**Product**
A solar line-climbing robot: a small build-it-yourself toy that travels along a string in sunlight.

**Who needs it and why**
- We sell science kits through large toy chains, which reopen the price every year.
- Buyers are parents and schools. Builders are 8 and over.
- It must look as if it climbs, not rolls, and its working parts should be visible.

**Performance**
- Runs on a taut, level string 1 to 2 mm thick.
- At least 40 mm/s in full sun.
- Sunlight only, no battery. Supply: 2 V, 0.16 W in full sun.
- The builder aims the light-collecting surface by hand, at least 20° nose up and 10° nose down. It stays where it is put.

**Size and mass**
- At most 40 g.
- At most 75 mm long, 70 mm wide and 105 mm high, moving parts in any position.

**Must fit our other kit pieces**
- Base plate for the underside: two 3 mm pegs, 29.2 mm apart, notched on their outer sides.
- Wheels: each has a drive peg for a 3.6 mm hexagon hole, 4.7 mm from the wheel's axis.

**Building and use**
- One small cross-head screwdriver. No glue or soldering by the child.
- Whatever moves it along the string comes off by hand, so that the child can build something else.
- Dry use, outdoors or at a sunny window.
- Meets EN 71-1 for the age group.

**Volume and cost**
- 100,000 a year.
- At most €2.50 for all pieces of this build, before packing. Anything bought should be available from several sources.

---

**What 0.16 W has to do**

The robot carries only itself. I plan on 33 g, or 0.32 N on the string. Full sun gives 2 V and 80 mA. A coreless motor of 6 x 12 mm should give 0.06 N·mm at 9,000 rpm on about 55 mA, and 0.09 N·mm at the panel's limit. Both figures need a test.

That is plenty of speed and almost no torque, so the design depends on the reduction, its friction and the length of each step.

**Climbing rather than rolling**

A driven pulley would be simplest, but it rolls. Two hooks that take turns on the string give the climbing look.

If each hook simply followed a 6 mm crank, it would step 12 mm, or 24 mm a turn for the pair. At 44 rpm that is 18 mm/s, under half the target. It would also need a second, synchronised crank on each side.

Instead, each hook has an eye on the crank pin and a slot on a fixed pin 17.5 mm above the crank axis. The fixed pin makes the hook a lever. With the crank pin level with its axis, the hook leans by atan(6/17.5) = 18.9°. Its throat is 70 mm above the eye, so a half turn moves it 2 x (70 x sin 18.9° − 6) = 33 mm. Two hooks give about 67 mm a turn.

The eye-to-pin distance runs from 11.5 to 23.5 mm. The slot's end centres lie at 11 and 25 mm, so the slot never acts as a stop.

**Turning 9,000 rpm into 44**

The reduction is 32/8 x 35/9 x 34/10 x 35/9 = 206. The crank then turns at 9,000/206 = 44 rpm, and the robot moves at 44/60 x 67 = 49 mm/s.

With four meshes at about 90% each, 65% of the torque arrives: 0.06 x 206 x 0.65 = 8.0 N·mm rated, and 12 N·mm at the panel's limit. On a level string the crank works mainly against the body's rise and fall. I estimate a peak of 3.2 N·mm, or 5.3 N·mm with friction in every pin and hub.

- A worm would save wheels. At 35% efficiency it would leave 0.06 x 206 x 0.35 = 4.3 N·mm rated, below the 5.3 N·mm needed with friction.
- Three stages instead of four would need two spur steps of 7.2:1. A 9-tooth pinion then wants a 65-tooth wheel, about 33 mm across at module 0.5. That nearly fills a 37 mm case before the motor goes in.

Four stages fit on two axles, because each spur pair adds up to 44 teeth and so has an 11 mm centre distance. The crown wheel turns the drive from the lengthwise motor to the crosswise axles.

The motor pinion, second wheel and output wheel are PA6. The crown and third wheels are acetal, so every mesh pairs two different plastics. In the spur pairs, pinions are shifted by +0.4 module and wheels by −0.4, which thickens the small pinions' roots and keeps the centre distance. The output wheel is 3.4 mm wide where the other spur wheels are 1.5, because a child will turn the crank by hand.

**A case that is also the bearings**

Ball bearings would spend the cost aim on a load of 0.32 N, so every bearing is plain. The upper axle is a bought 1.5 x 20 mm pin in blind seats. The output axle is cold-headed steel with 2 mm hexagon ends and a 2.4 mm journal. The hubs of the crank discs carry it, turning in 6 mm cups in the case walls.

Body and cover are ABS trays with 1.4 mm walls. Posts, motor cradle and axle seat stand up from the body, so the gears stack from one side. A separate carrier presses onto two posts and keeps the gears in while the cover is off. The case stays open at the rear and underneath: use is dry, and the gears can be seen.

Each wall also has a socket underneath for one of the base plate's pegs, and each crank disc has the hexagon hole for the wheel's drive peg.

**Hooks that cross without touching**

The body must hang below the string, so each hook reaches over the middle plane. Its throat lies 1 mm past the plane, and an inverted V guides the string into it. Twice a turn, the raised hook passes over the other's V. A throat set further across would hold the string more securely but cost clearance here.

The hooks are ABS, 2.2 mm thick with a rib outside. Acetal knobs snap into the hollow pins. The worst outward pull is 0.32 N x 21.4 mm / 11.5 mm = 0.6 N, so a knob can be weak enough for fingers and still hold the hook.

**Aiming the panel and taking its current**

The panel is 53 x 23 x 2.8 mm. It receives about 1.2 W in full sun, so it needs 13% efficiency over its whole face. At this width, cells of half that efficiency would make the panel 106 mm long, past the length limit.

The panel slides under four lips and past a snap tongue. The support's stalk is 8.6 mm wide and the case sleeves stand 8.45 mm apart, so the four cover screws squeeze it and friction holds the angle. A toe stops the tray at 12° nose down, where the running hooks still clear it by 1.2 mm. Nose up, the tray meets the case at 27°.

Soldering is not allowed in the build, so the two leads come already soldered to the motor and to folded bronze tabs. Each tab presses on its pad with about 1 N, and a screw point pins it. The leads run from the motor's tail over the rear of the case and past the stalk, with slack for the tilt.

**What 100,000 a year pays for**

Fourteen moulded designs carry nearly all the function. The volume pays for their moulds, and the self-coloured plastic needs no painting. Most walls, posts and ribs along the pull direction have 0.7° of draft; gear teeth and short fits have none. Windows in the support form its lips without slides. The axle is headed from wire and the tabs are stamped from strip.

Motor, panel, pin and screws are bought. One 2 x 6 mm screw serves all six places.

**Order of building**

1. Upper axle, output wheel with its axle, third, second and crown wheels go into the body; then the carrier.
2. Pinion onto the motor, motor into its cradle from behind.
3. Panel, tabs and two screws into the support, beside the body.
4. Support's pivot into the body, then the cover and four screws.
5. Crank discs, set by the recesses in the walls so that their pins stand 180° apart.
6. Hooks, knobs and face.

Changing the build starts by pulling the knobs. The gearbox opens once the face, the right crank disc and the four cover screws are off as well.

**Check against the brief**

- Climbing look and visible working parts: met; the hooks step along the string outside the case, and the case is open.
- Level string, 1 to 2 mm: to be tested.
- Speed of 40 mm/s: 49 mm/s calculated, if the hooks change over with their pins level and don't slip; to be tested with the real motor.
- 2 V, 0.16 W, no battery: the panel is rated for it, but the lips cover 9% of its face (4 x 3.5 x 7.6 mm) and the hooks can shade it, so its output must be measured in the tray. Nothing stores energy, so shade stops the robot.
- Aim: met relative to the case, 27° nose up and 12° nose down; not met on a level string, because with both hooks on it and their pins level the case stands about 12° nose down, which leaves only 15° nose up. The hooks' throats must come forward or the tray tilt at least 5° further, and the pitch must then be tested. Holding: to be tested, because squeezed plastic relaxes.
- Mass of 40 g: 33 g estimated; to be weighed.
- Size: met, about 65 x 60 x 92 mm through the full motion, against 75 x 70 x 105 mm.
- Base plate and wheel interfaces: met by size, with sockets for 3 mm pegs 29.2 mm apart and 3.6 mm hexagons 4.7 mm off the axis.
- One screwdriver, no glue or solder: met, though children of 8 must still try the press fits by hand. Limbs off by hand: knob force to be tested.
- Dry use: the ABS has still to be tested in the sun's heat and UV; the open case does not keep out rain or sand.
- EN 71-1: to be tested. Many exposed edges are broken but not all, and the knobs are small parts. The other edges must be broken too, the pack needs the under-3 warning, and finger access to the gears must be checked.
- €2.50: not costed; quotes must be added up before moulds are ordered. Plain bearings, moulded gears, one motor and one screw size serve it.
- 100,000 a year: the processes suit it, but mould cavities must be worked out, for 400,000 knobs among others.
- Several sources: served by the catalogue pin and screws; motor and panel sources are still to be confirmed.

Two clearances are tight. The hooks cross with about 3 mm in hand, but I estimate only 0.6 mm at the worst tolerances. The crank lobe sweeps a 9.9 mm radius past a socket corner 10.2 mm away. That 0.3 mm stays open: play and moulding tolerances must be added up, and the socket's corner cut back if they use it up. I keep the disc's gate off the lobe.

design.py (build123d, millimetres) builds the pieces and their assembly, and ends with product, the parts list, where each made piece names the folder of its shop programs. Its other words: bodies: what moves as one, the first standing still; joins: how the copies of a body hold; joints: a tree, each at 0 in the pose drawn; holds_by: the pair that keeps a setting, or hand, or load; flexible: thin and springy; stops: copies that meet at the end of a range; loops: pins that close a linkage; couples: gears, screws, belts and cables; cables: drawn only; order: each copy with the way it comes from, and how far; show: about six seconds of the product at work; along: threaded on before the wire is fixed; yearly: how many are made in a year; spec: the ratings, loads, sizes and flows of such a product; drives: what moves each axis; tools: tool points with their payload. Part 1 of 2:

FILE: design.py
"""Solar line-climbing robot: a panel feeds a small motor, whose gearbox cranks two hooks along a string."""
from functools import cache
from math import acos, asin, atan2, cos, degrees, pi, radians, sin, tan

from build123d import *


# Mouldings
DRAFT = 0.7
WALL, RIM, RIB = 1.4, 1.2, 1.0
EDGE_R, LEAD = 0.4, 0.3  # broken edges and lead-in chamfers
END_PLAY, SLIP, SEAT_L = 0.2, 0.05, 2.8  # end play, a seat's clearance, and the undrafted length of a seat
RUN = 0.15  # play of a wheel or hub in its bearing
GRIP, STEEL_GRIP = 0.04, 0.02  # interference of push fits on plastic and on steel
CRUSH, CRUSH_RIB_D = 0.1, 0.5  # interference at the narrow ribs and flats that a push fit crushes
BARB, BARB_RAMP, BARB_BACK = 0.3, 0.8, 0.25  # a catch's height, and the lengths of its lead-in and its back slope

# Case: two side walls, whose outer faces lie at x = +-WALL_X
CASE_L, CASE_H, CASE_R = 37, 39.5, 2
WALL_X, RIM_X = 15.2, 11.8
INNER_X = WALL_X - WALL
RIVET_R, RIVET_H = 0.8, 0.55
RIVET_LOW, RIVET_STEP_Y, RIVET_STEP_Z, RIVET_ROWS = 1.7, 6.75, 7.2, 6
PEG_D, PEG_X, PEG_Z, BASE_PEG_Y = 3, 14.6, 22, 8
PEG_DEPTH = 5
PEG_CATCH = 3  # how deep in its socket a peg is caught
POST_Y, POST_LOW, POST_HIGH, POST_D = 13.3, 4.5, 35, 4
POST_RIBS = {(-POST_Y, POST_LOW): (100, 205), (POST_Y, POST_LOW): (80, -25),  # each post's place, and the ways its ribs point
             (-POST_Y, POST_HIGH): (100, 195), (POST_Y, POST_HIGH): (80, 165)}
SEAM_X, SLEEVE_D, SLEEVE_BORE = 0.3, 6.8, 4.6
SLEEVE_LAP, SLEEVE_FLOOR = 2, 0.9
SCREW_SEAT_X = SEAM_X + SLEEVE_LAP + SLEEVE_FLOOR
SCREW_D, SCREW_L, SCREW_HEAD_D, SCREW_HEAD_H = 2, 6, 3.8, 1.66  # self-tapping pan head
PILOT_D, PILOT_DEPTH, SCREW_HOLE = 1.55, 7, 2.3

# Output axle, cranks, guide pins and knobs
AXLE_Y, AXLE_Z, GUIDE_RISE, THROW = -3.2, 11, 17.5, 6
GUIDE_Z = AXLE_Z + GUIDE_RISE
AXLE_D, AXLE_AF, AXLE_L = 2.4, 2, 31  # a round journal between two hexagon ends
AXLE_BORE, AXLE_WAY = AXLE_D + RUN, AXLE_D + 2 * RUN  # a wheel's bore on the journal, and the holes that the axle passes freely
CUP_D, CUP_X, HUB_D = 6, 11.3, 4.5
MARK_DEPTH, MARK_GAP = 0.4, 0.6
PIN_D, PIN_BORE, PIN_END_X = 4.3, 2.4, 23.3
RING_D, RING_BORE, COLLAR_D, COLLAR_X = 9.2, 7, 6.5, 17.5
RING_FLOOR_X, PIN_ROOT_R = 16.7, 0.7
DISC_D, SKIRT_X, DISC_X, DISC_TAPER, LOBE_D, LOBE_BLEND = 15.6, 15.6, 17.2, 3, 7.8, 1.5
WHEEL_PEG_AF, WHEEL_PEG_R = 3.6, 4.7
KNOB_D, KNOB_L, KNOB_SHOULDER, KNOB_TAPER, KNOB_HOLLOW = 9.8, 4.5, 1.3, 0.98, 6.2
KNOB_FLUTES, FLUTE_R, FLUTE_DEPTH, FLUTE_BLEND = 8, 1.4, 0.7, 0.6
FIN_T, FIN_TOP, FIN_R = 1.5, 6.9, 0.5
STEM_CATCH, STEM_ROOT, BARB_W = 6.8, 2.4, 1.1  # a knob's stem: its length to the barbs, its solid root and the barbs' width
STEM_SLIT, SLIT_MOUTH = 0.75, 1.1  # the slit between its legs, and between their tips
STEM_D, STEM_L = PIN_BORE - SLIP, STEM_CATCH + BARB_BACK + BARB_RAMP
CATCH_X, CATCH_BORE = PIN_END_X - STEM_CATCH, PIN_BORE + 2 * BARB + END_PLAY

# Gear train: four stages on two axles
MODULE, PRESSURE, SHIFT, BACKLASH = 0.5, 20, 0.4, 0.1
PINION_TIP, WHEEL_TIP, MOTOR_TIP, TIP_GAP = 1.3, 0.8, 1.15, 0.2  # in modules: long teeth stay in mesh across the bearings' play
MOTOR_TEETH, CROWN_TEETH = 8, 32
CROWN_PINION, SECOND_TEETH = 9, 35
SECOND_PINION, THIRD_TEETH = 10, 34
THIRD_PINION, OUTPUT_TEETH = 9, 35
RATIO = CROWN_TEETH / MOTOR_TEETH * SECOND_TEETH / CROWN_PINION * THIRD_TEETH / SECOND_PINION * OUTPUT_TEETH / THIRD_PINION
CENTRES, UPPER_ANGLE = MODULE * (CROWN_PINION + SECOND_TEETH) / 2, 112
UPPER_Y, UPPER_Z = AXLE_Y + CENTRES * cos(radians(UPPER_ANGLE)), AXLE_Z + CENTRES * sin(radians(UPPER_ANGLE))
UPPER_D, UPPER_L, UPPER_X, UPPER_BOSS_D = 1.5, 20, -12.8, 4  # ISO 2338 pin
FACE_W, PINION_L = 1.5, 3.6
OUTPUT_FACE_W, OUTPUT_RIM_D, THIRD_PINION_L = 3.4, 13, 4.6  # the last stage bears a hand on the crank
CROWN_X, SECOND_X, THIRD_X = 4.2, -0.4, -3.2  # the wheels' flat right-hand faces
OUTPUT_X = SECOND_X - FACE_W - PINION_L - END_PLAY
SHOULDER_DEPTH = 0.6  # the axle's shoulder stops this deep in the output wheel
JOURNAL = (OUTPUT_X - SHOULDER_DEPTH, CUP_X - RIM)
TOOTH_LEAD = 0.5  # chamfer on the ends of a pinion's teeth
GATE_R, WELL_D, WELL_DEPTH = 4.5, 2.4, 0.5  # a wheel's gate lies in a well outside the ring that its neighbour rubs
CROWN_D, CROWN_BORE, CROWN_DISC = 17, 15.2, 1.3
CROWN_TOOTH_H, CROWN_ROOT_W, CROWN_TIP_W = 1.3, 1.15, 0.2

# Gear carrier
CARRIER_POSTS = {(-14.8, 11.4): 200, (10.3, 12): -20}  # each post's place, and the way its rib points
CARRIER_X, CARRIER_PLATE_X, CARRIER_END_X, CARRIER_R = 3.6, 5.8, 8.8, 3.1
SPIGOT_D, SPIGOT_L = 3.2, 3

# Motor: a 6 x 12 coreless can. Lengths run along its axis from the upper axle
MOTOR_D, MOTOR_L, MOTOR_FRONT, MOTOR_ANGLE = 6, 12, 12.2, 16
SHAFT_D, SHAFT_L = 0.8, 4.5
MOTOR_PINION_L, MOTOR_PINION_GAP, MOTOR_SHIFT = 4, 1.3, 0.15
BULKHEAD = MOTOR_FRONT + MOTOR_L - RIB
CRADLE_HALF, CRADLE_FLANGE, PINION_WAY = MOTOR_D / 2 + RIB, 3, 5.4
BULKHEAD_LOW, BULKHEAD_TOP, TAIL_OPENING = -3.5, 6, 4.8
MOTOR_RPM, MOTOR_NM, MOTOR_PEAK_NM, GEAR_YIELD = 9000, 0.00006, 0.00009, 0.65  # rated at 55 mA, peak at the panel's whole 80 mA

# Panel support: heights above its pivot
PIVOT_Z, PIVOT_D, PIVOT_END, PIVOT_SLEEVE_D = 36.3, 3.3, 7.8, 6
TILT, TILT_RANGE = 4, [-31, 8]  # at 8 the running hooks clear the tray by 1.2
TOE_L, TOE_T, TOE_W, STOP_T, STOP_X = 6.5, 2.4, 7.6, 1.8, 1  # a toe under the stalk, and the ribs that stop it
PIVOT_RIBS, PIVOT_GRIP_L = 3, 1.8  # crush ribs in each sleeve, and how much of the pivot pin they grip
BODY_SQUEEZE, COVER_SQUEEZE = 0.05, 0.1  # by which the stalk springs each wall out
STALK_W, STALK_T, STALK_WINDOW = 8.6, 6, 9.3
TRAY_L, TRAY_W = 56, 25.9
TRAY_LOW, TRAY_FLOOR, TRAY_TOP = 10.6, 11.7, 16
TRAY_MID = (TRAY_LOW + TRAY_TOP) / 2
SOCKET_L, SOCKET_WINDOW = 10, 4.4
LIP_YS, LIP_L, LIP_X, LIP_LOW = (-13, 11), 7.6, 8, 15
LIP_WINDOW_L, LIP_WINDOW_X = 9.8, 7.1
TONGUE_W, TONGUE_L, TONGUE_GAP = 10.7, 10.5, 1.7
CATCH_L, CATCH_H, REST_L = 1.4, 0.6, 1.5
CONTACT_X, CONTACT_Y, END_SLOT = 7.9, -23.3, 2.9
BOSS_D, BOSS_LOW = 7.7, 4.9
BOSS_CORE_D, BOSS_CORE_LOW, BOSS_NUT_D, BOSS_RECESS = 5.5, 7, 3.4, 0.3

# Solar panel, contact tabs and leads
PANEL_L, PANEL_W, PANEL_T, PANEL_EDGE, PANEL_BEVEL = 53, 23, 2.8, 2, 2.2  # the tray leaves 0.5 in width and in height
PAD_W, PAD_L, PAD_T, PAD_Y = 5, 8, 0.1, -21.5
# A tab is a base with a leaf folded back over it. Its lengths run from the screw's axis
TAB_W, TAB_T, TAB_R, TAB_H, TAB_HOLE = 3.4, 0.2, 0.4, 1.8, 1.3
FOLD_Y, TAIL_Y, TAIL_L, TAIL_W = -2.1, 4.6, 3.2, 1.6
LEAF_L, LEAF_END, LEAF_END_ANGLE, LEAF_FREE = 5.4, 0.6, 35, 7  # free, the leaf stands 7 degrees or 0.65 higher, and presses with 1 N
LEAF_ANGLE = degrees(asin((TAB_H - 2 * (TAB_R + TAB_T)) / LEAF_L))
TAB_TRAVEL = 7  # by which a tab is pushed forward into its channel
PANEL_Z = LIP_LOW - PANEL_T
TAB_Z = PANEL_Z - PAD_T - TAB_H
WIRE_D, WIRE_GAP, WIRE_DROP, WIRE_LEFT, WIRE_LOOP = 0.7, 1.3, 4, 3.5, 2.5

# Face plate: heights above its lower edge
HEAD_W, HEAD_H, HEAD_T, HEAD_R, HEAD_Z = 35, 27, 3, 1.7, 1.2
DOT_INSET = 1.7
EYE_X, EYE_Z, EYE_D, EYE_GROOVE, EYE_GROOVE_DEPTH = 9.25, 20.1, 12, 0.8, 0.35
DOME_D, DOME_H, PUPIL_D = 8.4, 1.6, 3.5
DOME_HOLLOW = 6.4
MOUTH_LOW, MOUTH_TOP, MOUTH_LOW_W, MOUTH_TOP_W = 3, 11.5, 22.4, 33.4
MOUTH_R, MOUTH_RIM, MOUTH_H = 1.3, 1.1, 0.9
BARS, BAR_STEP, BAR_W, BAR_H = 6, 3.5, 0.9, 0.8

# Hooks: heights above the eye
HOOK_X, HOOK_T, HOOK_W, HOOK_RIB = 17.7, 2.2, 13, 1.3
HOOK_FOOT, HOOK_FOOT_R, HOOK_KNEE, HOOK_KNEE_R = 3.3, 5.8, 33, 12
HOOK_APEX_X, HOOK_THROAT, HOOK_TOP = -1, 70, 73  # the raised hook leans in by its play, and still passes over the other's V
HOOK_TOP_W, HOOK_TOP_AFT, HOOK_TIP_W = 8.4, 14.6, 5
# Corners (x, height, bend radius) of the blade's inner face, its outer face and the crest of its rib
HOOK_INSIDE = [(HOOK_X, -2 * HOOK_FOOT, 0), (HOOK_X, 30.5, 7), (20.6, 35.5, 4), (20.6, 49.2, 4), (11.6, 60, 4), (3.9, 65.5, 12),
               (HOOK_APEX_X, HOOK_THROAT, 0.7), (-8.7, 63.6, 0)]
HOOK_OUTSIDE = [(HOOK_X + HOOK_T, -2 * HOOK_FOOT, 0), (HOOK_X + HOOK_T, 29.9, 5), (22.8, 34.9, 6), (22.8, 50, 6), (13, 61.7, 6), (5.2, 67.3, 10),
                (HOOK_APEX_X, HOOK_TOP, 1.6), (-9.6, 64.7, 0)]
HOOK_RIDGE = [(20.9, 0, 0), (20.9, 29.6, 4), (23.8, 34.6, 7), (23.8, 50.4, 7), (13.6, 62.5, 7), (6.3, 66.3, 0)]
EYE_RING_D, EYE_BORE, SLOT_LOW, SLOT_HIGH = 7, 4.7, 11, 25
HOOK_END_X = PIN_END_X - LEAD

GRAMS = 33

SLOPE = tan(radians(DRAFT))
STANDING = (Align.CENTER, Align.CENTER, Align.MIN)


def rod(d, start, end, mode=Mode.ADD):
    """A plain pin or hole along Z."""
    with Locations((0, 0, min(start, end))):
        Cylinder(d / 2, abs(end - start), align=STANDING, mode=mode)


def cone(d_start, d_end, start, end, mode=Mode.ADD):
    """A cone along Z."""
    low, high = (d_start, d_end) if end > start else (d_end, d_start)
    with Locations((0, 0, min(start, end))):
        Cone(low / 2, high / 2, abs(end - start), align=STANDING, mode=mode)


def boss(d, root, tip, mode=Mode.ADD):
    """A drafted boss or cored hole along Z, d across at its tip."""
    cone(d + 2 * SLOPE * abs(tip - root), d, root, tip, mode)


def round_boss(d, root, tip, radius=EDGE_R):
    """A drafted boss along Z whose tip has a rounded edge."""
    with BuildPart(mode=Mode.PRIVATE) as plain:
        boss(d, root, tip)
        fillet(plain.edges().filter_by(GeomType.CIRCLE).sort_by(SortBy.RADIUS)[0], radius)
    add(plain.part)


def lead_in(d, mouth, way, size=LEAD):
    """The chamfer of a hole that runs from its mouth along way."""
    cone(d + 2 * size, d - 2 * size, mouth, mouth + 2 * size * way, Mode.SUBTRACT)


def spigot(d, root, tip):
    """A plain pin with a chamfered tip."""
    neck = tip - LEAD * (1 if tip > root else -1)
    rod(d, root, neck)
    cone(d, d - 2 * LEAD, neck, tip)


def limb_pin(root):
    """A drafted pin for a hook to run on, with a chamfered tip."""
    boss(PIN_D, root, PIN_END_X - END_PLAY)
    cone(PIN_D, PIN_D - 2 * END_PLAY, PIN_END_X - END_PLAY, PIN_END_X)


def knob_seat(back):
    """The bore of such a pin: a knob's barbs pass its throat and catch behind the step."""
    boss(PIN_BORE, PIN_END_X, CATCH_X + SEAT_L, Mode.SUBTRACT)
    rod(PIN_BORE, CATCH_X, CATCH_X + SEAT_L, Mode.SUBTRACT)
    boss(CATCH_BORE, back, CATCH_X, Mode.SUBTRACT)
    lead_in(PIN_BORE, PIN_END_X, -1)


def blade(sketch, root, tip):
    """A drafted rib along Z that has the sketch's outline at its tip."""
    foot = [f.offset_2d(SLOPE * abs(tip - root), kind=Kind.INTERSECTION) for f in sketch.wires()]
    for wire in foot:
        extrude(Face(wire).moved(Pos(Z=root)), abs(tip - root), dir=(0, 0, tip - root), taper=DRAFT)


def strip(x0, x1, y0, y1):
    """A rectangle between these bounds."""
    with BuildSketch(mode=Mode.PRIVATE) as outline:
        with Locations(((x0 + x1) / 2, (y0 + y1) / 2)):
            Rectangle(abs(x1 - x0), abs(y1 - y0))
    return outline.sketch


def rounded_polygon(corners):
    """A face through (x, y, radius) corners."""
    with BuildSketch(mode=Mode.PRIVATE) as outline:
        with BuildLine():
            Polyline([c[:2] for c in corners], close=True)
        make_face()
        for x, y, radius in corners:
            if radius:
                fillet(outline.vertices().sort_by_distance((x, y, 0))[0], radius)
    return outline.sketch


def u_section(width, reach):
    """A U whose round end is centred on the origin and whose legs run reach along -X."""
    with BuildSketch(mode=Mode.PRIVATE) as outline:
        Circle(width / 2)
        Rectangle(reach, width, align=(Align.MAX, Align.CENTER))
    return outline.sketch


def post_rib(place, angle, reach):
    """The outline of a round-crested rib on a post."""
    return Pos(place) * Rot(Z=angle) * Pos(reach - RIB / 2, 0) * u_section(RIB, reach - RIB / 2 - PILOT_D)


def axle_socket():
    """A hexagon for the output axle, with a crush rib on each flat."""
    with BuildSketch(mode=Mode.PRIVATE) as outline:
        RegularPolygon((AXLE_AF - STEEL_GRIP) / 2, 6, major_radius=False)
        with PolarLocations((AXLE_AF - CRUSH + CRUSH_RIB_D) / 2, 6, 30):
            Circle(CRUSH_RIB_D / 2, mode=Mode.SUBTRACT)
    return outline.sketch


def peg_catch(way, play=0):
    """A ramped ridge on the outer side of a peg's socket that runs along Z, or with play the notch in the peg that it falls into."""
    crest, foot, back = way * (PEG_D / 2 - BARB), way * PEG_D / 2, PEG_CATCH + play
    corners = [(foot, RIB - BARB_RAMP, 0), (crest, RIB - play, 0), (crest, back, 0), (foot, back + BARB, 0)]
    return extrude(Plane.XZ * rounded_polygon(corners), PEG_D / 2, both=True, mode=Mode.PRIVATE)


def crank_outline(gap=0):
    """The crank disc with its lobe on +X."""
    with BuildSketch(mode=Mode.PRIVATE) as outline:
        Circle(DISC_D / 2 + gap)
        with Locations((THROW, 0)):
            Circle(LOBE_D / 2 + gap)
        fillet([v for v in outline.vertices() if abs(v.Y) > 1], LOBE_BLEND)
    return outline.sketch


def gear_outline(teeth, shift, own_tip, mate_tip):
    """Involute teeth, the first on +X, with roots that clear the mate's tips."""
    pitch, alpha = MODULE * teeth / 2, radians(PRESSURE)
    base, root, tip = pitch * cos(alpha), pitch - MODULE * (mate_tip + TIP_GAP), pitch + MODULE * own_tip
    half = (MODULE * (pi / 2 + 2 * shift * tan(alpha)) - BACKLASH / 2) / (2 * pitch) + tan(alpha) - alpha
    first = max(base, root)
    radii = [first + (tip - first) * k for k in (0, 0.45, 1)]
    flank = [(r, half - tan(acos(base / r)) + acos(base / r)) for r in radii]
    step = 2 * pi / teeth
    with BuildSketch(mode=Mode.PRIVATE) as outline:
        with BuildLine():
            for k in range(teeth):
                rise, fall, after = ([(r * cos(n * step + way * a), r * sin(n * step + way * a)) for r, a in flank] for n, way in ((k, -1), (k, 1), (k + 1, -1)))
                ThreePointArc(*rise)
                Line(rise[-1], fall[-1])
                ThreePointArc(*fall[::-1])
                if root < base:
                    ThreePointArc(fall[0], (root * cos((k + 0.5) * step), root * sin((k + 0.5) * step)), after[0])
                else:
                    Line(fall[0], after[0])
        make_face()
    return outline.sketch


def wheel_outline(teeth):
    return gear_outline(teeth, -SHIFT, WHEEL_TIP, PINION_TIP)


def pinion(teeth, root, end, shift=SHIFT, own_tip=PINION_TIP, mate_tip=WHEEL_TIP):
    """A pinion from Z = root down to end, where its teeth are chamfered to slide into mesh."""
    end_d = MODULE * (teeth + 2 * own_tip) - 2 * TOOTH_LEAD
    with BuildPart(mode=Mode.PRIVATE) as gear:
        extrude(Pos(Z=end) * gear_outline(teeth, shift, own_tip, mate_tip), root - end, dir=(0, 0, 1))
        cone(end_d, end_d + 2 * (root - end), end, root, Mode.INTERSECT)
    return gear.part


def gate_well():
    """The well in a wheel's flat face that keeps the gate's stub below it."""
    with Locations((GATE_R, 0)):
        cone(WELL_D, WELL_D - WELL_DEPTH, 0, -WELL_DEPTH, Mode.SUBTRACT)


# The case's pieces and the wheels are drawn with their Z across the robot, X aft and Y up.
PEG_SOCKETS = [Plane((way * CASE_L / 2, PEG_Z, PEG_X), (0, 0, 1), (-way, 0, 0)) for way in (-1, 1)] + [Plane((BASE_PEG_Y, 0, PEG_X), (0, 0, 1), (0, 1, 0))]
# Rivets run round the wall, but for the row of the peg sockets and the place under the crank
RIVETS = [((i - (RIVET_ROWS - 1) / 2) * RIVET_STEP_Y, RIVET_LOW + j * RIVET_STEP_Z) for i in range(RIVET_ROWS) for j in range(RIVET_ROWS)
          if {i, j} & {0, RIVET_ROWS - 1} and j != 3 and (i, j) != (2, 0)]
CRADLE = Pos(UPPER_Y, UPPER_Z) * Rot(Z=MOTOR_ANGLE)
MOTOR_AXIS = CRADLE * Rot(Y=90)


def case_outline(inset=0):
    with BuildSketch(mode=Mode.PRIVATE) as outline:
        with Locations((0, CASE_H / 2)):
            RectangleRounded(CASE_L - 2 * inset, CASE_H - 2 * inset, CASE_R - inset)
    return outline.sketch


def side_wall(mark_angle, squeeze):
    """What body and cover share: a rimmed wall with peg sockets, rivets, guide pin, pivot sleeve and axle bearing."""
    with BuildPart(mode=Mode.PRIVATE) as wall:
        extrude(Pos(Z=RIM_X) * case_outline(), WALL_X - RIM_X, taper=DRAFT)
        fillet(wall.edges().group_by(Axis.Z)[-1], EDGE_R)
        extrude(Pos(Z=RIM_X) * case_outline(RIM), INNER_X - RIM_X, taper=DRAFT, mode=Mode.SUBTRACT)
        fillet(wall.edges().filter_by_position(Axis.Z, INNER_X - SLIP, INNER_X + SLIP), EDGE_R)
        # Sockets for the pegs of the face and of the two-wheeler's base plate
        for socket in PEG_SOCKETS:
            extrude(socket * u_section(PEG_D + 2 * RIB, PEG_X - RIM_X), PEG_DEPTH + RIB)
        extrude(Pos(Z=RIM_X) * case_outline(), COLLAR_X - RIM_X, taper=DRAFT, mode=Mode.INTERSECT)
        for socket in PEG_SOCKETS:
            extrude(socket * u_section(PEG_D - GRIP, PEG_X - RIM_X), PEG_DEPTH, mode=Mode.SUBTRACT)
            add(socket * peg_catch(1))
            with Locations(socket):
                lead_in(PEG_D - GRIP, 0, 1, END_PLAY)
        with Locations([(y, z, WALL_X + RIVET_H - RIVET_R) for y, z in RIVETS]):
            Sphere(RIVET_R, rotation=(0, 0, 20))
        # Hollow guide pin in a ring that the hook slides on. The pin's root is blended, and its bore widens only under the ring's floor
        with BuildPart(mode=Mode.PRIVATE) as guide:
            round_boss(RING_D, WALL_X, COLLAR_X, LEAD)
            boss(RING_BORE, COLLAR_X, RING_FLOOR_X, Mode.SUBTRACT)
            limb_pin(RING_FLOOR_X)
            fillet(guide.edges().filter_by_position(Axis.Z, RING_FLOOR_X - SLIP, RING_FLOOR_X + SLIP).filter_by(GeomType.CIRCLE).sort_by(SortBy.RADIUS)[0], PIN_ROOT_R)
        with Locations((AXLE_Y, GUIDE_Z)):
            add(guide.part)
            boss(PIN_D + RIB, INNER_X, INNER_X - RIB)
            knob_seat(INNER_X - RIB)
        # Recess that marks how to set the crank, and the cup in which the crank's hub runs
        mark = Pos(AXLE_Y, AXLE_Z) * Rot(Z=mark_angle)
        extrude(mark * Pos(Z=INNER_X - MARK_DEPTH) * crank_outline(MARK_GAP + RIB), MARK_DEPTH)
        extrude(mark * Pos(Z=WALL_X - MARK_DEPTH) * crank_outline(MARK_GAP), MARK_DEPTH, mode=Mode.SUBTRACT)
        with Locations((AXLE_Y, AXLE_Z)):
            boss(CUP_D + 2 * RIM, INNER_X, CUP_X - RIM)
            boss(CUP_D, WALL_X, CUP_X, Mode.SUBTRACT)
            rod(AXLE_WAY, CUP_X - RIM, CUP_X, Mode.SUBTRACT)
            lead_in(AXLE_WAY, CUP_X - RIM, 1)
        # Rib under the pivot sleeve: it stops the stalk's toe before the tray reaches the hooks
        mouth, stop = STALK_W / 2 - squeeze, Pos(0, PIVOT_Z) * Rot(Z=TILT + TILT_RANGE[1]) * Pos(TOE_T / 2 + SLIP, 0)
        blade(stop * strip(0, STOP_T, -TOE_L, -STALK_T / 2 - LEAD), INNER_X, STOP_X)
        blade(stop * strip(LEAD / 2, STOP_T - LEAD / 2, -TOE_L / 2 - RIB, -PIVOT_D / 2), INNER_X, mouth + EDGE_R)
        # Sleeve for a pivot pin of the panel support. Its ribs grip the pin, and the walls spring out between their screws and press both sleeves on the stalk
        with Locations((0, PIVOT_Z)):
            round_boss(PIVOT_SLEEVE_D, INNER_X, mouth, LEAD)
            boss(PIVOT_D + RUN - 2 * SLOPE * (INNER_X - PIVOT_END), mouth, INNER_X, Mode.SUBTRACT)
            with PolarLocations((PIVOT_D - CRUSH + CRUSH_RIB_D) / 2, PIVOT_RIBS, 90):
                rod(CRUSH_RIB_D, PIVOT_END - PIVOT_GRIP_L, INNER_X)
            lead_in(PIVOT_D + RUN, mouth, 1)
    return wall.part


def motor_bore(d, start, end):
    """A cylinder on the motor's axis."""
    with Locations(MOTOR_AXIS):
        rod(d, start, end, Mode.SUBTRACT)


@cache
def make_gearbox_body():
    with BuildPart() as body:
        add(side_wall(180, BODY_SQUEEZE).mirror(Plane.XY))
        # Ribbed screw posts: the cover's sleeves go over their ends
        for place, angles in POST_RIBS.items():
            with Locations(place):
                boss(POST_D, -INNER_X, SEAM_X)
                spigot(POST_D, SEAM_X, SEAM_X + SLEEVE_LAP)
                boss(PILOT_D - SLIP, SEAM_X + SLEEVE_LAP, SEAM_X + SLEEVE_LAP - PILOT_DEPTH, Mode.SUBTRACT)
                lead_in(PILOT_D, SEAM_X + SLEEVE_LAP, -1)
            for angle in angles:
                blade(post_rib(place, angle, SLEEVE_D / 2), -INNER_X, SEAM_X - END_PLAY)
        # Ribbed posts for the gear carrier
        for place, angle in CARRIER_POSTS.items():
            with Locations(place):
                boss(POST_D, -INNER_X, CARRIER_X)
                spigot(SPIGOT_D, CARRIER_X, CARRIER_X + SPIGOT_L)
            blade(post_rib(place, angle, CARRIER_R), -INNER_X, CARRIER_X)
        # Seat of the upper axle
        seat = THIRD_X - FACE_W - THIRD_PINION_L - END_PLAY
        with Locations((UPPER_Y, UPPER_Z)):
            boss(UPPER_BOSS_D, -INNER_X, seat)
            rod(UPPER_D + SLIP, UPPER_X, seat, Mode.SUBTRACT)
            lead_in(UPPER_D + SLIP, seat, -1)
        # Motor cradle: a stop with two chamfered jaws in front, a spine, and half a bulkhead behind that rises to the post
        stop, mouth = MOTOR_FRONT - RIB, BULKHEAD + RIB + RIB / 2
        blade(CRADLE * strip(stop, MOTOR_FRONT, -CRADLE_HALF, CRADLE_HALF), -INNER_X, 0)
        blade(CRADLE * strip(MOTOR_FRONT - RIB / 2, BULKHEAD + RIB / 2, -RIB / 2, RIB / 2), -INNER_X, -MOTOR_D / 2)
        blade(CRADLE * strip(BULKHEAD, BULKHEAD + RIB, BULKHEAD_LOW, BULKHEAD_TOP), -INNER_X, 0)
        inner, end = MOTOR_D / 2, stop + CRADLE_FLANGE
        jaw = [(stop, inner), (end - 2 * LEAD, inner), (end, inner + LEAD), (end, CRADLE_HALF), (stop, CRADLE_HALF)]
        for way in (-1, 1):
            blade(CRADLE * rounded_polygon([(x, way * y, 0) for x, y in jaw[::way]]), -INNER_X, MOTOR_D / 2 - RIB)
            blade(CRADLE * strip(BULKHEAD - RIB, mouth, way * inner, way * CRADLE_HALF), -INNER_X, 0)
        motor_bore(PINION_WAY, stop - RIB, MOTOR_FRONT)
        motor_bore(MOTOR_D - CRUSH, MOTOR_FRONT, BULKHEAD + 2 * RIB)
        with Locations(MOTOR_AXIS):
            cone(MOTOR_D - 2 * CRUSH, MOTOR_D + 2 * EDGE_R, BULKHEAD + RIB - LEAD, mouth + SLIP, Mode.SUBTRACT)
    return body.part


@cache
def make_gearbox_cover():
    with BuildPart() as cover:
        add(side_wall(0, COVER_SQUEEZE))
        # A spine holds the motor down. The other half of the bulkhead stands behind its tail, with an opening for the leads
        tail = MOTOR_FRONT + MOTOR_L + RUN
        blade(CRADLE * strip(MOTOR_FRONT + RIB, tail + RIB / 2, -RIB / 2, RIB / 2), INNER_X, (MOTOR_D + SLIP) / 2)
        blade(CRADLE * strip(tail, tail + RIB, BULKHEAD_LOW, CRADLE_HALF + RIB), INNER_X, SEAM_X)
        motor_bore(TAIL_OPENING, BULKHEAD, tail + 2 * RIB)
        # Screw sleeves
        with Locations(list(POST_RIBS)):
            round_boss(SLEEVE_D, INNER_X, SEAM_X)
            boss(SLEEVE_BORE, WALL_X, SCREW_SEAT_X, Mode.SUBTRACT)
            lead_in(SLEEVE_BORE + 2 * SLOPE * (WALL_X - SCREW_SEAT_X), WALL_X, -1, END_PLAY)
            rod(SCREW_HOLE, SEAM_X, SCREW_SEAT_X, Mode.SUBTRACT)
            rod(POST_D + 2 * SLIP, SEAM_X, SEAM_X + SLEEVE_LAP, Mode.SUBTRACT)
            lead_in(POST_D + 2 * SLIP, SEAM_X, 1)
    return cover.part


def carrier_outline(inset=0):
    with BuildSketch(mode=Mode.PRIVATE) as outline:
        Polygon(*CARRIER_POSTS, (UPPER_Y, UPPER_Z), align=None)
        offset(amount=CARRIER_R - inset)
    return outline.sketch


@cache
def make_gear_carrier():
    with BuildPart() as carrier:
        depth = CARRIER_END_X - CARRIER_PLATE_X
        extrude(Pos(Z=CARRIER_PLATE_X) * carrier_outline(), depth, taper=DRAFT)
        extrude(Pos(Z=CARRIER_END_X) * carrier_outline(RIB), depth - RIM, dir=(0, 0, -1), mode=Mode.SUBTRACT)
        fillet(carrier.edges().filter_by_position(Axis.Z, CARRIER_PLATE_X + RIM - SLIP, CARRIER_PLATE_X + RIM + SLIP), EDGE_R)
        with Locations(list(CARRIER_POSTS)):
            round_boss(2 * CARRIER_R - 2 * SLOPE * (CARRIER_PLATE_X - CARRIER_X), CARRIER_PLATE_X, CARRIER_X, LEAD)
            rod(2 * CARRIER_R - RIB / 2, CARRIER_PLATE_X, CARRIER_END_X)
            lead_in(SPIGOT_D, CARRIER_X, 1)
        # Hexagon holes, whose flats the round spigots crush
        with BuildSketch(Plane.XY.offset(CARRIER_X)):
            with Locations(list(CARRIER_POSTS)):
                RegularPolygon((SPIGOT_D - CRUSH) / 2, 6, major_radius=False)
        extrude(amount=CARRIER_END_X - CARRIER_X, mode=Mode.SUBTRACT)
        # Blind seat of the upper axle; its face takes the crown wheel's thrust and sets the depth of its mesh
        with Locations((UPPER_Y, UPPER_Z)):
            boss(UPPER_BOSS_D, CARRIER_PLATE_X, CROWN_X + SLIP)
            rod(UPPER_BOSS_D + RIB / 2, CARRIER_PLATE_X, CARRIER_END_X)
            rod(UPPER_D + SLIP, CROWN_X, UPPER_X + UPPER_L + RIB / 2, Mode.SUBTRACT)
            lead_in(UPPER_D + SLIP, CROWN_X + SLIP, 1)
        # Sleeve round the output axle: one end keeps the second wheel in mesh, and the cover's cup holds the other down
        with Locations((AXLE_Y, AXLE_Z)):
            boss(HUB_D, CARRIER_PLATE_X, SECOND_X + END_PLAY)
            boss(HUB_D + RIB / 2, CARRIER_PLATE_X, CUP_X - RIM - SLIP)
            rod(AXLE_WAY, SECOND_X, CUP_X, Mode.SUBTRACT)
            lead_in(AXLE_WAY, SECOND_X + END_PLAY, 1, END_PLAY)
    return carrier.part


def compound_wheel(teeth, pinion_teeth, pinion_l, bore):
    """A wheel whose flat face is at Z = 0, with a pinion behind it."""
    with BuildPart(mode=Mode.PRIVATE) as wheel:
        extrude(wheel_outline(teeth), FACE_W, dir=(0, 0, -1))
        add(pinion(pinion_teeth, -FACE_W, -FACE_W - pinion_l))
        rod(bore, -FACE_W - pinion_l, 0, Mode.SUBTRACT)
        lead_in(bore, 0, -1)
        lead_in(bore, -FACE_W - pinion_l, 1)
        gate_well()
    return wheel.part


@cache
def make_second_wheel():
    with BuildPart() as wheel:
        add(compound_wheel(SECOND_TEETH, SECOND_PINION, PINION_L, AXLE_BORE))
    return wheel.part


@cache
def make_third_wheel():
    with BuildPart() as wheel:
        add(compound_wheel(THIRD_TEETH, THIRD_PINION, THIRD_PINION_L, UPPER_D + RUN))
    return wheel.part


@cache
def make_output_wheel():
    with BuildPart() as wheel:
        hub_end = RIM + END_PLAY - CUP_X - OUTPUT_X
        extrude(wheel_outline(OUTPUT_TEETH), OUTPUT_FACE_W, dir=(0, 0, -1))
        boss(OUTPUT_RIM_D, -OUTPUT_FACE_W, -FACE_W, Mode.SUBTRACT)
        boss(HUB_D + RIB, -FACE_W, hub_end)
        extrude(axle_socket(), hub_end, mode=Mode.SUBTRACT)
        # The axle is pressed in until its shoulder meets the floor of this counterbore
        rod(AXLE_BORE, -SHOULDER_DEPTH, 0, Mode.SUBTRACT)
        lead_in(AXLE_BORE, 0, -1)
        gate_well()
    return wheel.part


@cache
def make_crown_wheel():
    with BuildPart() as crown:
        pinion_end = THIRD_X + END_PLAY - CROWN_X
        with BuildSketch(Plane.YZ.offset(CROWN_BORE / 2)):
            with Locations((0, -CROWN_DISC)):
                Polygon((-CROWN_ROOT_W / 2, 0), (-CROWN_TIP_W / 2, -CROWN_TOOTH_H), (CROWN_TIP_W / 2, -CROWN_TOOTH_H), (CROWN_ROOT_W / 2, 0), align=None)
        tooth = extrude(amount=CROWN_D - CROWN_BORE, mode=Mode.PRIVATE)
        rod(CROWN_D, -CROWN_DISC, 0)
        with PolarLocations(0, CROWN_TEETH):
            add(tooth)
        rod(CROWN_D, pinion_end, 0, Mode.INTERSECT)
        boss(MODULE * (CROWN_PINION + 2 * PINION_TIP) + END_PLAY, -CROWN_DISC, pinion_end + PINION_L)
        add(pinion(CROWN_PINION, pinion_end + PINION_L, pinion_end))
        rod(UPPER_D + RUN, pinion_end, 0, Mode.SUBTRACT)
        lead_in(UPPER_D + RUN, 0, -1)
        lead_in(UPPER_D + RUN, pinion_end, 1)
        gate_well()
    return crown.part


@cache
def make_motor_pinion():
    with BuildPart() as gear:
        add(pinion(MOTOR_TEETH, 0, -MOTOR_PINION_L, MOTOR_SHIFT, MOTOR_TIP, 1))
        # Blind square bore: the round shaft crushes its flats and stops on its floor
        Box(SHAFT_D - CRUSH, SHAFT_D - CRUSH, 2 * (SHAFT_L - MOTOR_PINION_GAP), mode=Mode.SUBTRACT)
        lead_in(SHAFT_D - CRUSH, 0, -1)
    return gear.part


@cache
def make_output_axle():
    with BuildPart() as axle:
        with BuildSketch():
            RegularPolygon(AXLE_AF / 2, 6, major_radius=False)
        extrude(amount=AXLE_L / 2, both=True)
        rod(AXLE_D, *JOURNAL)
        with BuildSketch(Plane.XZ):
            tip, end = AXLE_AF / 2 - LEAD, AXLE_L / 2
            Polygon((0, -end), (tip, -end), (tip + RIB, RIB - end), (tip + RIB, end - RIB), (tip, end), (0, end), align=None)
        revolve(axis=Axis.Z, mode=Mode.INTERSECT)
    return axle.part


@cache
def make_crank_disc():
    with BuildPart() as crank:
        extrude(Pos(Z=SKIRT_X) * crank_outline(), DISC_X - SKIRT_X, taper=DISC_TAPER)
        fillet(crank.edges().group_by(Axis.Z)[-1], EDGE_R)
        rod(DISC_D - 2 * RIM, SKIRT_X, DISC_X - RIM, Mode.SUBTRACT)
        fillet(crank.edges().filter_by_position(Axis.Z, DISC_X - RIM - SLIP, DISC_X - RIM + SLIP), LEAD)
        # Hub: the output axle's journal, with a socket for its end
        boss(CUP_D - RUN, DISC_X - RIM, CUP_X + END_PLAY)
        extrude(Pos(Z=CUP_X) * axle_socket(), AXLE_L / 2 - CUP_X, mode=Mode.SUBTRACT)
        lead_in(AXLE_AF, CUP_X + END_PLAY, 1)
        # Hollow crank pin on a collar
        with Locations((THROW, 0)):
            rod(COLLAR_D, DISC_X - RIM, COLLAR_X)
            limb_pin(COLLAR_X)
            knob_seat(SKIRT_X)
        # Socket for the drive peg of the two-wheeler's wheel
        with BuildSketch(Plane.XY.offset(SKIRT_X)):
            with Locations((-WHEEL_PEG_R, 0)):
                RegularPolygon(WHEEL_PEG_AF / 2, 6, major_radius=False)
        extrude(amount=DISC_X - SKIRT_X, mode=Mode.SUBTRACT)
    return crank.part


@cache
def make_knob():
    with BuildPart() as knob:
        with BuildSketch(mode=Mode.PRIVATE) as star:
            Circle(KNOB_D / 2)
            with PolarLocations(KNOB_D / 2 - FLUTE_DEPTH + FLUTE_R, KNOB_FLUTES, 180 / KNOB_FLUTES):
                Circle(FLUTE_R, mode=Mode.SUBTRACT)
            fillet([v for v in star.vertices() if abs(v.Y) > 0.1], FLUTE_BLEND)
        loft([star.sketch, Pos(Z=KNOB_L) * star.sketch.scale(KNOB_TAPER)])
        with BuildSketch(Plane.XZ):
            add(rounded_polygon([(0, 0, 0), (KNOB_D / 2 + END_PLAY, 0, 0), (KNOB_D / 2 + END_PLAY, KNOB_L, KNOB_SHOULDER), (0, KNOB_L, 0)]))
        revolve(axis=Axis.Z, mode=Mode.INTERSECT)
        boss(KNOB_HOLLOW, KNOB_L, WALL, Mode.SUBTRACT)
        # Fin across the hollow end
        with BuildPart(mode=Mode.PRIVATE) as fin:
            width = KNOB_HOLLOW + 2 * END_PLAY
            extrude(Plane.XZ * Pos(0, FIN_TOP - width / 2) * Rot(Z=90) * u_section(width, FIN_TOP - width / 2 - RIB), FIN_T, both=True)
            extrude(Pos(Z=RIB) * strip(-KNOB_D, KNOB_D, -FIN_T / 2, FIN_T / 2), FIN_TOP, taper=DRAFT, mode=Mode.INTERSECT)
            fillet([e for e in fin.edges() if e.center().Z > RIB + 0.1 and abs(e.center().Y) > 0.1], FIN_R)
        add(fin.part)
        # Slit stem with two narrow barbs. The pin's throat presses each barb in by 0.33 of a possible 0.41; their 50 degree backs let go when pulled
        crest, barb_d = BARB_RAMP - STEM_L, PIN_BORE + 2 * BARB
        with BuildPart(mode=Mode.PRIVATE) as stem:
            cone(PIN_BORE - BARB, barb_d, crest + 1.5 * BARB_BACK, crest)
            cone(barb_d, STEM_D - 2 * END_PLAY, crest, -STEM_L)
            Box(2 * barb_d, BARB_W, 3 * STEM_L, mode=Mode.INTERSECT)
            rod(STEM_D, 0, crest - BARB_RAMP / 2)
            cone(STEM_D, STEM_D - 2 * LEAD, crest - BARB_RAMP / 2, -STEM_L)
            with BuildSketch(Plane.XZ):
                add(Pos(0, -STEM_ROOT - STEM_SLIT / 2) * Rot(Z=90) * u_section(STEM_SLIT, STEM_L))
                Polygon((-SLIT_MOUTH / 2, -STEM_L), (SLIT_MOUTH / 2, -STEM_L), (STEM_SLIT / 2, -STEM_CATCH), (-STEM_SLIT / 2, -STEM_CATCH), align=None)
            extrude(amount=PIN_BORE, both=True, mode=Mode.SUBTRACT)
        add(stem.part)
    return knob.part


def hook_outline(half_low, half_top, foot_r):
    """The hook or its rib seen from the side: straight up to the knee, then leaning aft."""
    return rounded_polygon([(-half_low, -HOOK_FOOT, foot_r), (half_low, -HOOK_FOOT, foot_r), (half_low, HOOK_KNEE, HOOK_KNEE_R),
                            (HOOK_TOP_AFT + half_top, HOOK_TOP, 0), (HOOK_TOP_AFT - half_top, HOOK_TOP, 0), (-half_low, HOOK_KNEE, HOOK_KNEE_R)])


def across_hook(corners):
    """A solid that has this outline seen from the front, wider than the hook."""
    return extrude(Plane((0, 0, 0), (0, 0, 1), (-1, 0, 0)) * rounded_polygon(corners), 3 * HOOK_W, both=True, mode=Mode.PRIVATE)


@cache
def make_right_hook():
    with BuildPart() as hook:
        # The bent blade, drafted both ways from the top of its V
        spare = SLOPE * (HOOK_X - HOOK_APEX_X)
        extrude(Pos(Z=HOOK_APEX_X) * hook_outline(HOOK_W / 2 + spare, HOOK_TOP_W / 2, HOOK_FOOT_R), 2 * HOOK_X, dir=(0, 0, 1), taper=DRAFT)
        mirror(about=Plane.XY.offset(HOOK_APEX_X))
        add(across_hook(HOOK_INSIDE + HOOK_OUTSIDE[::-1]), mode=Mode.INTERSECT)
        # The tip narrows from behind
        tip_x, tip_z, _ = HOOK_OUTSIDE[-1]
        front = -HOOK_W / 2 + (HOOK_TOP_AFT + (HOOK_W - HOOK_TOP_W) / 2) * (tip_z - HOOK_KNEE) / (HOOK_TOP - HOOK_KNEE)
        shoulder = HOOK_TOP_AFT + HOOK_TOP_W / 2
        wedge = rounded_polygon([(shoulder, HOOK_APEX_X - HOOK_T, 0), (front + HOOK_TIP_W, tip_x - LEAD, 0), (shoulder, tip_x - LEAD, 0)])
        extrude(Plane.XZ * wedge, HOOK_TOP, both=True, mode=Mode.SUBTRACT)
        flanks = [f for f in hook.faces() if abs(f.normal_at().X) > 0.1 or f.center().Y < 0]
        fillet([e for e in hook.edges() if sum(e in f.edges() for f in flanks) == 1], EDGE_R)
        # Stiffening rib
        with BuildPart(mode=Mode.PRIVATE) as rib:
            extrude(hook_outline(HOOK_RIB / 2 + spare, HOOK_RIB / 2, 0), 2 * HOOK_X, dir=(0, 0, 1), taper=DRAFT)
            add(across_hook(HOOK_RIDGE + [(x + RIB, max(z, 0), 0) for x, z, _ in HOOK_INSIDE[5::-1]]), mode=Mode.INTERSECT)
            cheeks = [f for f in rib.faces() if abs(f.normal_at().X) > 0.5]
            crest = [f for f in rib.faces() if f not in cheeks and f.normal_at().Z > 0.2]
            fillet([e for f in crest for e in f.edges() if any(e in c.edges() for c in cheeks)], EDGE_R)
        add(rib.part)
        # Eye for the crank pin and slot for the guide pin
        with BuildSketch(Plane.XY.offset(HOOK_X)):
            Circle(EYE_RING_D / 2)
            SlotCenterPoint((0, (SLOT_LOW + SLOT_HIGH) / 2), (0, SLOT_HIGH), EYE_RING_D)
        extrude(amount=HOOK_END_X - HOOK_X, taper=DRAFT)
        fillet(hook.edges().filter_by_position(Axis.Z, HOOK_END_X - SLIP, HOOK_END_X + SLIP).filter_by_position(Axis.Y, -HOOK_W, SLOT_HIGH + EYE_BORE), LEAD)
        with BuildSketch(Plane.XY.offset(HOOK_X)):
            Circle(EYE_BORE / 2)
            SlotCenterPoint((0, (SLOT_LOW + SLOT_HIGH) / 2), (0, SLOT_HIGH), EYE_BORE)
        extrude(amount=HOOK_END_X - HOOK_X, taper=DRAFT, mode=Mode.SUBTRACT)
    return hook.part


@cache
def make_left_hook():
    with BuildPart() as hook:
        add(make_right_hook())
        mirror(about=Plane.XY, mode=Mode.REPLACE)
    return hook.part


def mouth_outline():
    return rounded_polygon([(-MOUTH_LOW_W / 2, MOUTH_LOW, MOUTH_R), (MOUTH_LOW_W / 2, MOUTH_LOW, MOUTH_R), (MOUTH_TOP_W / 2, MOUTH_TOP, MOUTH_R), (-MOUTH_TOP_W / 2, MOUTH_TOP, MOUTH_R)])

@cache
def make_face_plate():
    """Drawn with its rim on Z = 0 and its front toward +Z."""
    with BuildPart() as face:
        with BuildSketch():
            RectangleRounded(HEAD_W, HEAD_H, HEAD_R, align=(Align.CENTER, Align.MIN))
        extrude(amount=HEAD_T, taper=DRAFT)
        fillet(face.edges().group_by(Axis.Z)[-1], EDGE_R)
        with BuildSketch():
            with Locations((0, HEAD_H / 2)):
                RectangleRounded(HEAD_W - 2 * RIM, HEAD_H - 2 * RIM, HEAD_R - RIB)
        extrude(amount=HEAD_T - WALL, taper=DRAFT, mode=Mode.SUBTRACT)
        fillet(face.edges().filter_by_position(Axis.Z, HEAD_T - WALL - SLIP, HEAD_T - WALL + SLIP), EDGE_R)
        # Pierced domed eyes in ring grooves
        with BuildPart(mode=Mode.PRIVATE) as dome:
            with BuildSketch(Plane.XZ):
                with BuildLine():
                    RadiusArc((DOME_D / 2, 0), (PUPIL_D / 2 + LEAD, DOME_H), -DOME_D / 2)
                    Polyline((PUPIL_D / 2 + LEAD, DOME_H), (0, DOME_H), (0, 0), (DOME_D / 2, 0))
                make_face()
            revolve(axis=Axis.Z)
        with Locations([(way * EYE_X, EYE_Z, HEAD_T) for way in (-1, 1)]):
            rod(EYE_D, -EYE_GROOVE_DEPTH, 0, Mode.SUBTRACT)
            rod(EYE_D - 2 * EYE_GROOVE, -EYE_GROOVE_DEPTH, 0)
            add(dome.part)
            cone(DOME_HOLLOW, PUPIL_D, -WALL, DOME_H - RIM, Mode.SUBTRACT)
            rod(PUPIL_D, -WALL, DOME_H, Mode.SUBTRACT)
        fillet([e for e in face.edges().group_by(Axis.Z)[-1] if e.radius < (PUPIL_D + LEAD) / 2], END_PLAY)
        # Mouth: a raised frame with bars
        with BuildPart(mode=Mode.PRIVATE) as frame:
            with BuildSketch(Plane.XY.offset(HEAD_T)):
                add(mouth_outline())
                offset(mouth_outline(), -MOUTH_RIM, mode=Mode.SUBTRACT)
            extrude(amount=MOUTH_H)
            fillet(frame.edges().group_by(Axis.Z)[-1], EDGE_R)
        with BuildPart(mode=Mode.PRIVATE) as bar:
            Box(BAR_W, MOUTH_TOP - MOUTH_LOW - MOUTH_RIM, BAR_H, align=STANDING)
            fillet(bar.edges().group_by(Axis.Z)[-1].filter_by(Axis.Y), LEAD)
        add(frame.part)
        with Locations((0, (MOUTH_LOW + MOUTH_TOP) / 2, HEAD_T)):
            with GridLocations(BAR_STEP, 0, BARS, 1):
                add(bar.part)
        with Locations((0, HEAD_H / 2, HEAD_T + RIVET_H - RIVET_R)):
            with GridLocations(HEAD_W - 2 * DOT_INSET, HEAD_H - 2 * DOT_INSET, 2, 2):
                Sphere(RIVET_R)
        # Notched pegs on shoulders: the plate bows to let them past the ridges in the case's sockets
        for way in (-1, 1):
            with Locations((way * PEG_X, PEG_Z - HEAD_Z)):
                rod(PEG_D + RIB, 0, HEAD_T - WALL)
                spigot(PEG_D, 0, LEAD - PEG_DEPTH)
                add(peg_catch(way, SLIP), rotation=(180, 0, 0), mode=Mode.SUBTRACT)
    return face.part


# The panel support is drawn level, about its pivot.
SOCKET_YS = (-(TRAY_L - SOCKET_L) / 2, (TRAY_L - SOCKET_L) / 2)


def tray_sockets(y):
    """The planes of a left and a right corner socket, with X outward."""
    return [Plane((way * PEG_X, y, TRAY_MID), (way, 0, 0), (0, -way, 0)) for way in (-1, 1)]


def socket_channels(up):
    """The corner sockets' bores: open upward in the middle, and downward at both ends."""
    section = Rot(Z=-90 if up else 90) * u_section(PEG_D - GRIP, TRAY_TOP - TRAY_MID + RIB)
    end = (SOCKET_L - SOCKET_WINDOW) / 2 + RIB
    spans = [(0, SOCKET_WINDOW)] if up else [(way * (SOCKET_WINDOW + end) / 2, end) for way in (-1, 1)]
    return [extrude(plane * section, length / 2, both=True, mode=Mode.PRIVATE) for y in SOCKET_YS for shift, length in spans for plane in tray_sockets(y + shift)]


def lip_windows():
    """Openings through which the undersides of the lips are moulded."""
    outer = TRAY_W / 2 - RIM + LEAD / 2
    return [extrude(Pos(0, y, TRAY_LOW) * strip(way * LIP_WINDOW_X, way * outer, -LIP_WINDOW_L / 2, LIP_WINDOW_L / 2), LIP_LOW - TRAY_LOW, taper=DRAFT, mode=Mode.PRIVATE)
            for way in (-1, 1) for y in LIP_YS]


def tab_channels():
    """The channels in which the tabs lie on the screw bosses. Behind the bosses they are open downward, to let the tabs in."""
    half, front = TAB_W / 2 + END_PLAY, CONTACT_Y + FOLD_Y - TAB_R - TAB_T - END_PLAY
    return [extrude(Pos(way * CONTACT_X, 0, TAB_Z) * strip(-half, half, front, LIP_YS[0] + LIP_WINDOW_L / 4), TRAY_FLOOR - TAB_Z, mode=Mode.PRIVATE) for way in (-1, 1)]


def stalk_section():
    """The stalk under the tray, seen along its pivot."""
    with BuildSketch(Plane.YZ, mode=Mode.PRIVATE) as outline:
        half = STALK_T / 2 + SLOPE * TRAY_FLOOR
        with BuildLine():
            Polyline((-STALK_T / 2, 0), (-half, TRAY_FLOOR), (half, TRAY_FLOOR), (STALK_T / 2, 0))
            ThreePointArc((STALK_T / 2, 0), (0, -STALK_T / 2), (-STALK_T / 2, 0))
        make_face()
    return outline.sketch


def pin_windows():
    """Openings through which the tops of the pivot pins are moulded."""
    with BuildPart(mode=Mode.PRIVATE) as windows:
        for way in (-1, 1):
            lean = SLOPE * TRAY_FLOOR
            with BuildSketch(Plane.XZ):
                add(rounded_polygon([(way * x, z, 0) for x, z in ((STALK_W / 2, 0), (STALK_WINDOW, 0), (STALK_WINDOW + lean, TRAY_FLOOR), (STALK_W / 2 - lean, TRAY_FLOOR))]))
            extrude(amount=STALK_T, both=True)
        extrude(stalk_section(), TRAY_W, both=True, mode=Mode.INTERSECT)
    return windows.part


@cache
def make_panel_support():
    with BuildPart() as tray:
        # Tray, drafted both ways from its middle, between two blended end blocks that hold the corner sockets
        half_h = TRAY_TOP - TRAY_MID
        with BuildSketch(Plane.XY.offset(TRAY_MID)):
            Rectangle(TRAY_W, TRAY_L - SOCKET_L)
        extrude(amount=half_h, both=True, taper=DRAFT)
        fillet(tray.edges().filter_by(Axis.Y).group_by(Axis.Z)[0] + tray.edges().filter_by(Axis.Y).group_by(Axis.Z)[-1], END_PLAY)
        with BuildPart(mode=Mode.PRIVATE) as block:
            with BuildSketch(Plane.XZ):
                SlotCenterToCenter(2 * PEG_X, 2 * half_h)
            extrude(amount=SOCKET_L / 2, both=True)
            fillet(block.edges().filter_by(Axis.Y, reverse=True), LEAD)
        with Locations([(0, y, TRAY_MID) for y in SOCKET_YS]):
            add(block.part)
        add(socket_channels(True) + socket_channels(False), mode=Mode.SUBTRACT)
        inside = TRAY_W / 2 - RIM + SLOPE * (TRAY_TOP - TRAY_FLOOR)
        extrude(Pos(Z=TRAY_TOP) * strip(-inside, inside, RIM - TRAY_L / 2, TRAY_L), TRAY_TOP - TRAY_FLOOR, dir=(0, 0, -1), taper=DRAFT, mode=Mode.SUBTRACT)
        # Lips that hold the panel down
        with BuildPart(mode=Mode.PRIVATE) as lip:
            Box(TRAY_W / 2 - RIB / 2 - LIP_X, LIP_L, TRAY_TOP - LIP_LOW, align=(Align.MIN, Align.CENTER, Align.MIN))
            fillet(lip.edges().filter_by(Axis.Z).group_by(Axis.X)[0], RIB)
            fillet([e for e in lip.edges().group_by(Axis.Z)[-1] if e.center().X < 2 * RIB], EDGE_R)
        with Locations([Pos(way * LIP_X, y, LIP_LOW) * Rot(Z=90 - 90 * way) for way in (-1, 1) for y in LIP_YS]):
            add(lip.part)
        add(lip_windows(), mode=Mode.SUBTRACT)
        # Snap tongue: a ramped rest holds the panel up against the rear lips, and a catch stands behind it
        with BuildSketch(Plane.XY.offset(TRAY_LOW)):
            with Locations([(way * (TONGUE_W + TONGUE_GAP) / 2, TRAY_L / 2) for way in (-1, 1)]):
                SlotOverall(2 * TONGUE_L, TONGUE_GAP, rotation=90)
        extrude(amount=TRAY_FLOOR - TRAY_LOW, mode=Mode.SUBTRACT)
        with BuildSketch(Plane.YZ):
            rest = PANEL_Z - TRAY_FLOOR
            with Locations((TRAY_L / 2 - CATCH_L, TRAY_FLOOR)):
                Polygon((-2 * REST_L, 0), (CATCH_L, 0), (LEAD, rest + CATCH_H), (0, rest + CATCH_H), (0, rest), (-REST_L, rest), align=None)
        extrude(amount=TONGUE_W / 2, both=True)
        # Slots in the front wall, and the bosses of the contact screws. A screw's head seats on its boss, and its point pins the tab
        for way in (-1, 1):
            x = way * CONTACT_X
            extrude(Pos(Z=TRAY_TOP) * strip(x - END_SLOT / 2, x + END_SLOT / 2, -TRAY_L, CONTACT_Y), TRAY_TOP - TRAY_FLOOR, dir=(0, 0, -1), taper=DRAFT, mode=Mode.SUBTRACT)
            with Locations((x, CONTACT_Y)):
                round_boss(BOSS_D - 2 * SLOPE * (TRAY_LOW - BOSS_LOW), TRAY_LOW, BOSS_LOW, LEAD)
                boss(BOSS_CORE_D, TRAY_FLOOR, BOSS_CORE_LOW, Mode.SUBTRACT)
                boss(BOSS_NUT_D, BOSS_CORE_LOW, TAB_Z)
                boss(PILOT_D, BOSS_LOW, TAB_Z, Mode.SUBTRACT)
                rod(SCREW_HEAD_D + 2 * LEAD, BOSS_LOW, BOSS_LOW + BOSS_RECESS, Mode.SUBTRACT)
                lead_in(PILOT_D, BOSS_LOW + BOSS_RECESS, 1)
        add(tab_channels(), mode=Mode.SUBTRACT)
        # Hollow stalk with the pivot pins and the toe
        extrude(stalk_section(), STALK_W / 2, both=True)
        blade(strip(-TOE_W / 2, TOE_W / 2, -TOE_T / 2, TOE_T / 2), 0, -TOE_L)
        add(pin_windows(), mode=Mode.SUBTRACT)
        with Locations(Rot(Y=90), Rot(Y=-90)):
            spigot(PIVOT_D, 0, PIVOT_END)
        with BuildSketch(Plane.XY.offset(TRAY_FLOOR)):
            RectangleRounded(STALK_W - 2 * WALL, STALK_T - 2 * RIM, RIM / 2)
        extrude(amount=-TRAY_FLOOR - RIB, taper=DRAFT, mode=Mode.SUBTRACT)
    return tray.part


def tab_corners(front):
    """The corners (x, y, radius) of a tab seen from above, from that y to the end of its tail."""
    half = [(TAB_W / 2, front), (TAB_W / 2, TAIL_Y), (TAIL_W / 2, TAIL_Y), (TAIL_W / 2, TAIL_Y + TAIL_L)]
    return [(way * x, y, TAB_T) for way in (1, -1) for x, y in half[::way]]


@cache
def make_contact_tab():
    """A spring contact, drawn as it sits under the panel."""
    with BuildPart() as tab:
        with BuildSketch(Plane.YZ):
            with BuildLine():
                radius, centre = TAB_R + TAB_T / 2, Vector(FOLD_Y, TAB_R + TAB_T)
                Line((TAIL_Y + TAIL_L, TAB_T / 2), (FOLD_Y, TAB_T / 2))
                fold = CenterArc(centre, radius, 270, LEAF_ANGLE - 180)
                leaf = PolarLine(fold @ 1, LEAF_L, LEAF_ANGLE)
                crest = CenterArc(centre + leaf @ 1 - leaf @ 0, radius, 90 + LEAF_ANGLE, -LEAF_END_ANGLE)
                PolarLine(crest @ 1, LEAF_END, LEAF_ANGLE - LEAF_END_ANGLE)
            trace(line_width=TAB_T)
        extrude(amount=TAB_W / 2, both=True)
        # The tail that the lead is soldered to, and the hole for the screw's point
        extrude(rounded_polygon(tab_corners(2 * FOLD_Y)), TAB_H, dir=(0, 0, 1), mode=Mode.INTERSECT)
        rod(TAB_HOLE, 0, TAB_T, Mode.SUBTRACT)
    return tab.part


@cache
def make_solar_panel():
    """Cells under bevelled epoxy, with two pads underneath at the front end."""
    with BuildPart() as panel:
        with BuildSketch():
            RectangleRounded(PANEL_W, PANEL_L, RIB)
        extrude(amount=PANEL_EDGE)
        with BuildSketch(Plane.XY.offset(PANEL_EDGE)):
            RectangleRounded(PANEL_W, PANEL_L, RIB)
        with BuildSketch(Plane.XY.offset(PANEL_T)):
            RectangleRounded(PANEL_W - 2 * PANEL_BEVEL, PANEL_L - 2 * PANEL_BEVEL, RIB / 2)
        loft()
        with Locations([(way * CONTACT_X, PAD_Y, -PAD_T) for way in (-1, 1)]):
            Box(PAD_W, PAD_L, PAD_T, align=STANDING)
    return panel.part


@cache
def make_motor():
    with BuildPart() as motor:
        rod(MOTOR_D, 0, MOTOR_L)
        fillet(motor.edges().filter_by(GeomType.CIRCLE), END_PLAY)
        rod(SHAFT_D + SLIP, 0, MOTOR_L - WALL, Mode.SUBTRACT)
    return motor.part


@cache
def make_motor_shaft():
    with BuildPart() as shaft:
        rod(SHAFT_D, -SHAFT_L, MOTOR_L - WALL)
        chamfer(shaft.edges().group_by(Axis.Z)[0], SHAFT_D / 8)
    return shaft.part


@cache
def make_upper_axle():
    with BuildPart() as pin:
        rod(UPPER_D, 0, UPPER_L)
        chamfer(pin.edges().filter_by(GeomType.CIRCLE), UPPER_D / 10)
    return pin.part


@cache
def make_screw():
    with BuildPart() as screw:
        with BuildSketch(Plane.XZ):
            Polygon((0, -SCREW_L), (0.2, -SCREW_L), (SCREW_D / 2, 0.8 * SCREW_D - SCREW_L), (SCREW_D / 2, 0), (SCREW_HEAD_D / 2, 0),
                    (SCREW_HEAD_D / 2, 0.96), (1.3, SCREW_HEAD_H), (0, SCREW_HEAD_H), align=None)
        revolve(axis=Axis.Z)
        with Locations([Pos(Z=SCREW_HEAD_H) * Rot(Z=turn) for turn in (0, 90)]):
            Box(SCREW_D, 0.45, 1.6, mode=Mode.SUBTRACT)
    return screw.part


# Places. The right crank pin points aft and the left one forward, at their marks.
ACROSS = Plane.YZ.location
LEAN = degrees(atan2(THROW, GUIDE_RISE))
SUPPORT = Pos(0, 0, PIVOT_Z) * Rot(X=TILT)
MOTOR_WAY = Vector(0, cos(radians(MOTOR_ANGLE)), sin(radians(MOTOR_ANGLE)))
MOTOR = Plane(Vector(0, UPPER_Y, UPPER_Z) + MOTOR_WAY * MOTOR_FRONT, (1, 0, 0), MOTOR_WAY).location


def on_axis(x, y, z, turn=0, side=1):
    """The place of a piece whose Z runs across the robot, to the right or to the left."""
    return ACROSS * Pos(y, z, x) * Rot(Z=turn) * Rot(Y=90 - 90 * side)


def meshed(turn, teeth, toward, mate_teeth):
    """How far the mate of a wheel is turned so that their teeth interlock."""
    return toward + 180 - (180 - teeth * (toward - turn)) % 360 / mate_teeth


THIRD_TURN = meshed(0, OUTPUT_TEETH, UPPER_ANGLE, THIRD_PINION)
SECOND_TURN = meshed(THIRD_TURN, THIRD_TEETH, UPPER_ANGLE + 180, SECOND_PINION)
CROWN_TURN = meshed(SECOND_TURN, SECOND_TEETH, UPPER_ANGLE, CROWN_PINION)
MOTOR_TURN = (180 - CROWN_TEETH * (CROWN_TURN - MOTOR_ANGLE)) / MOTOR_TEETH
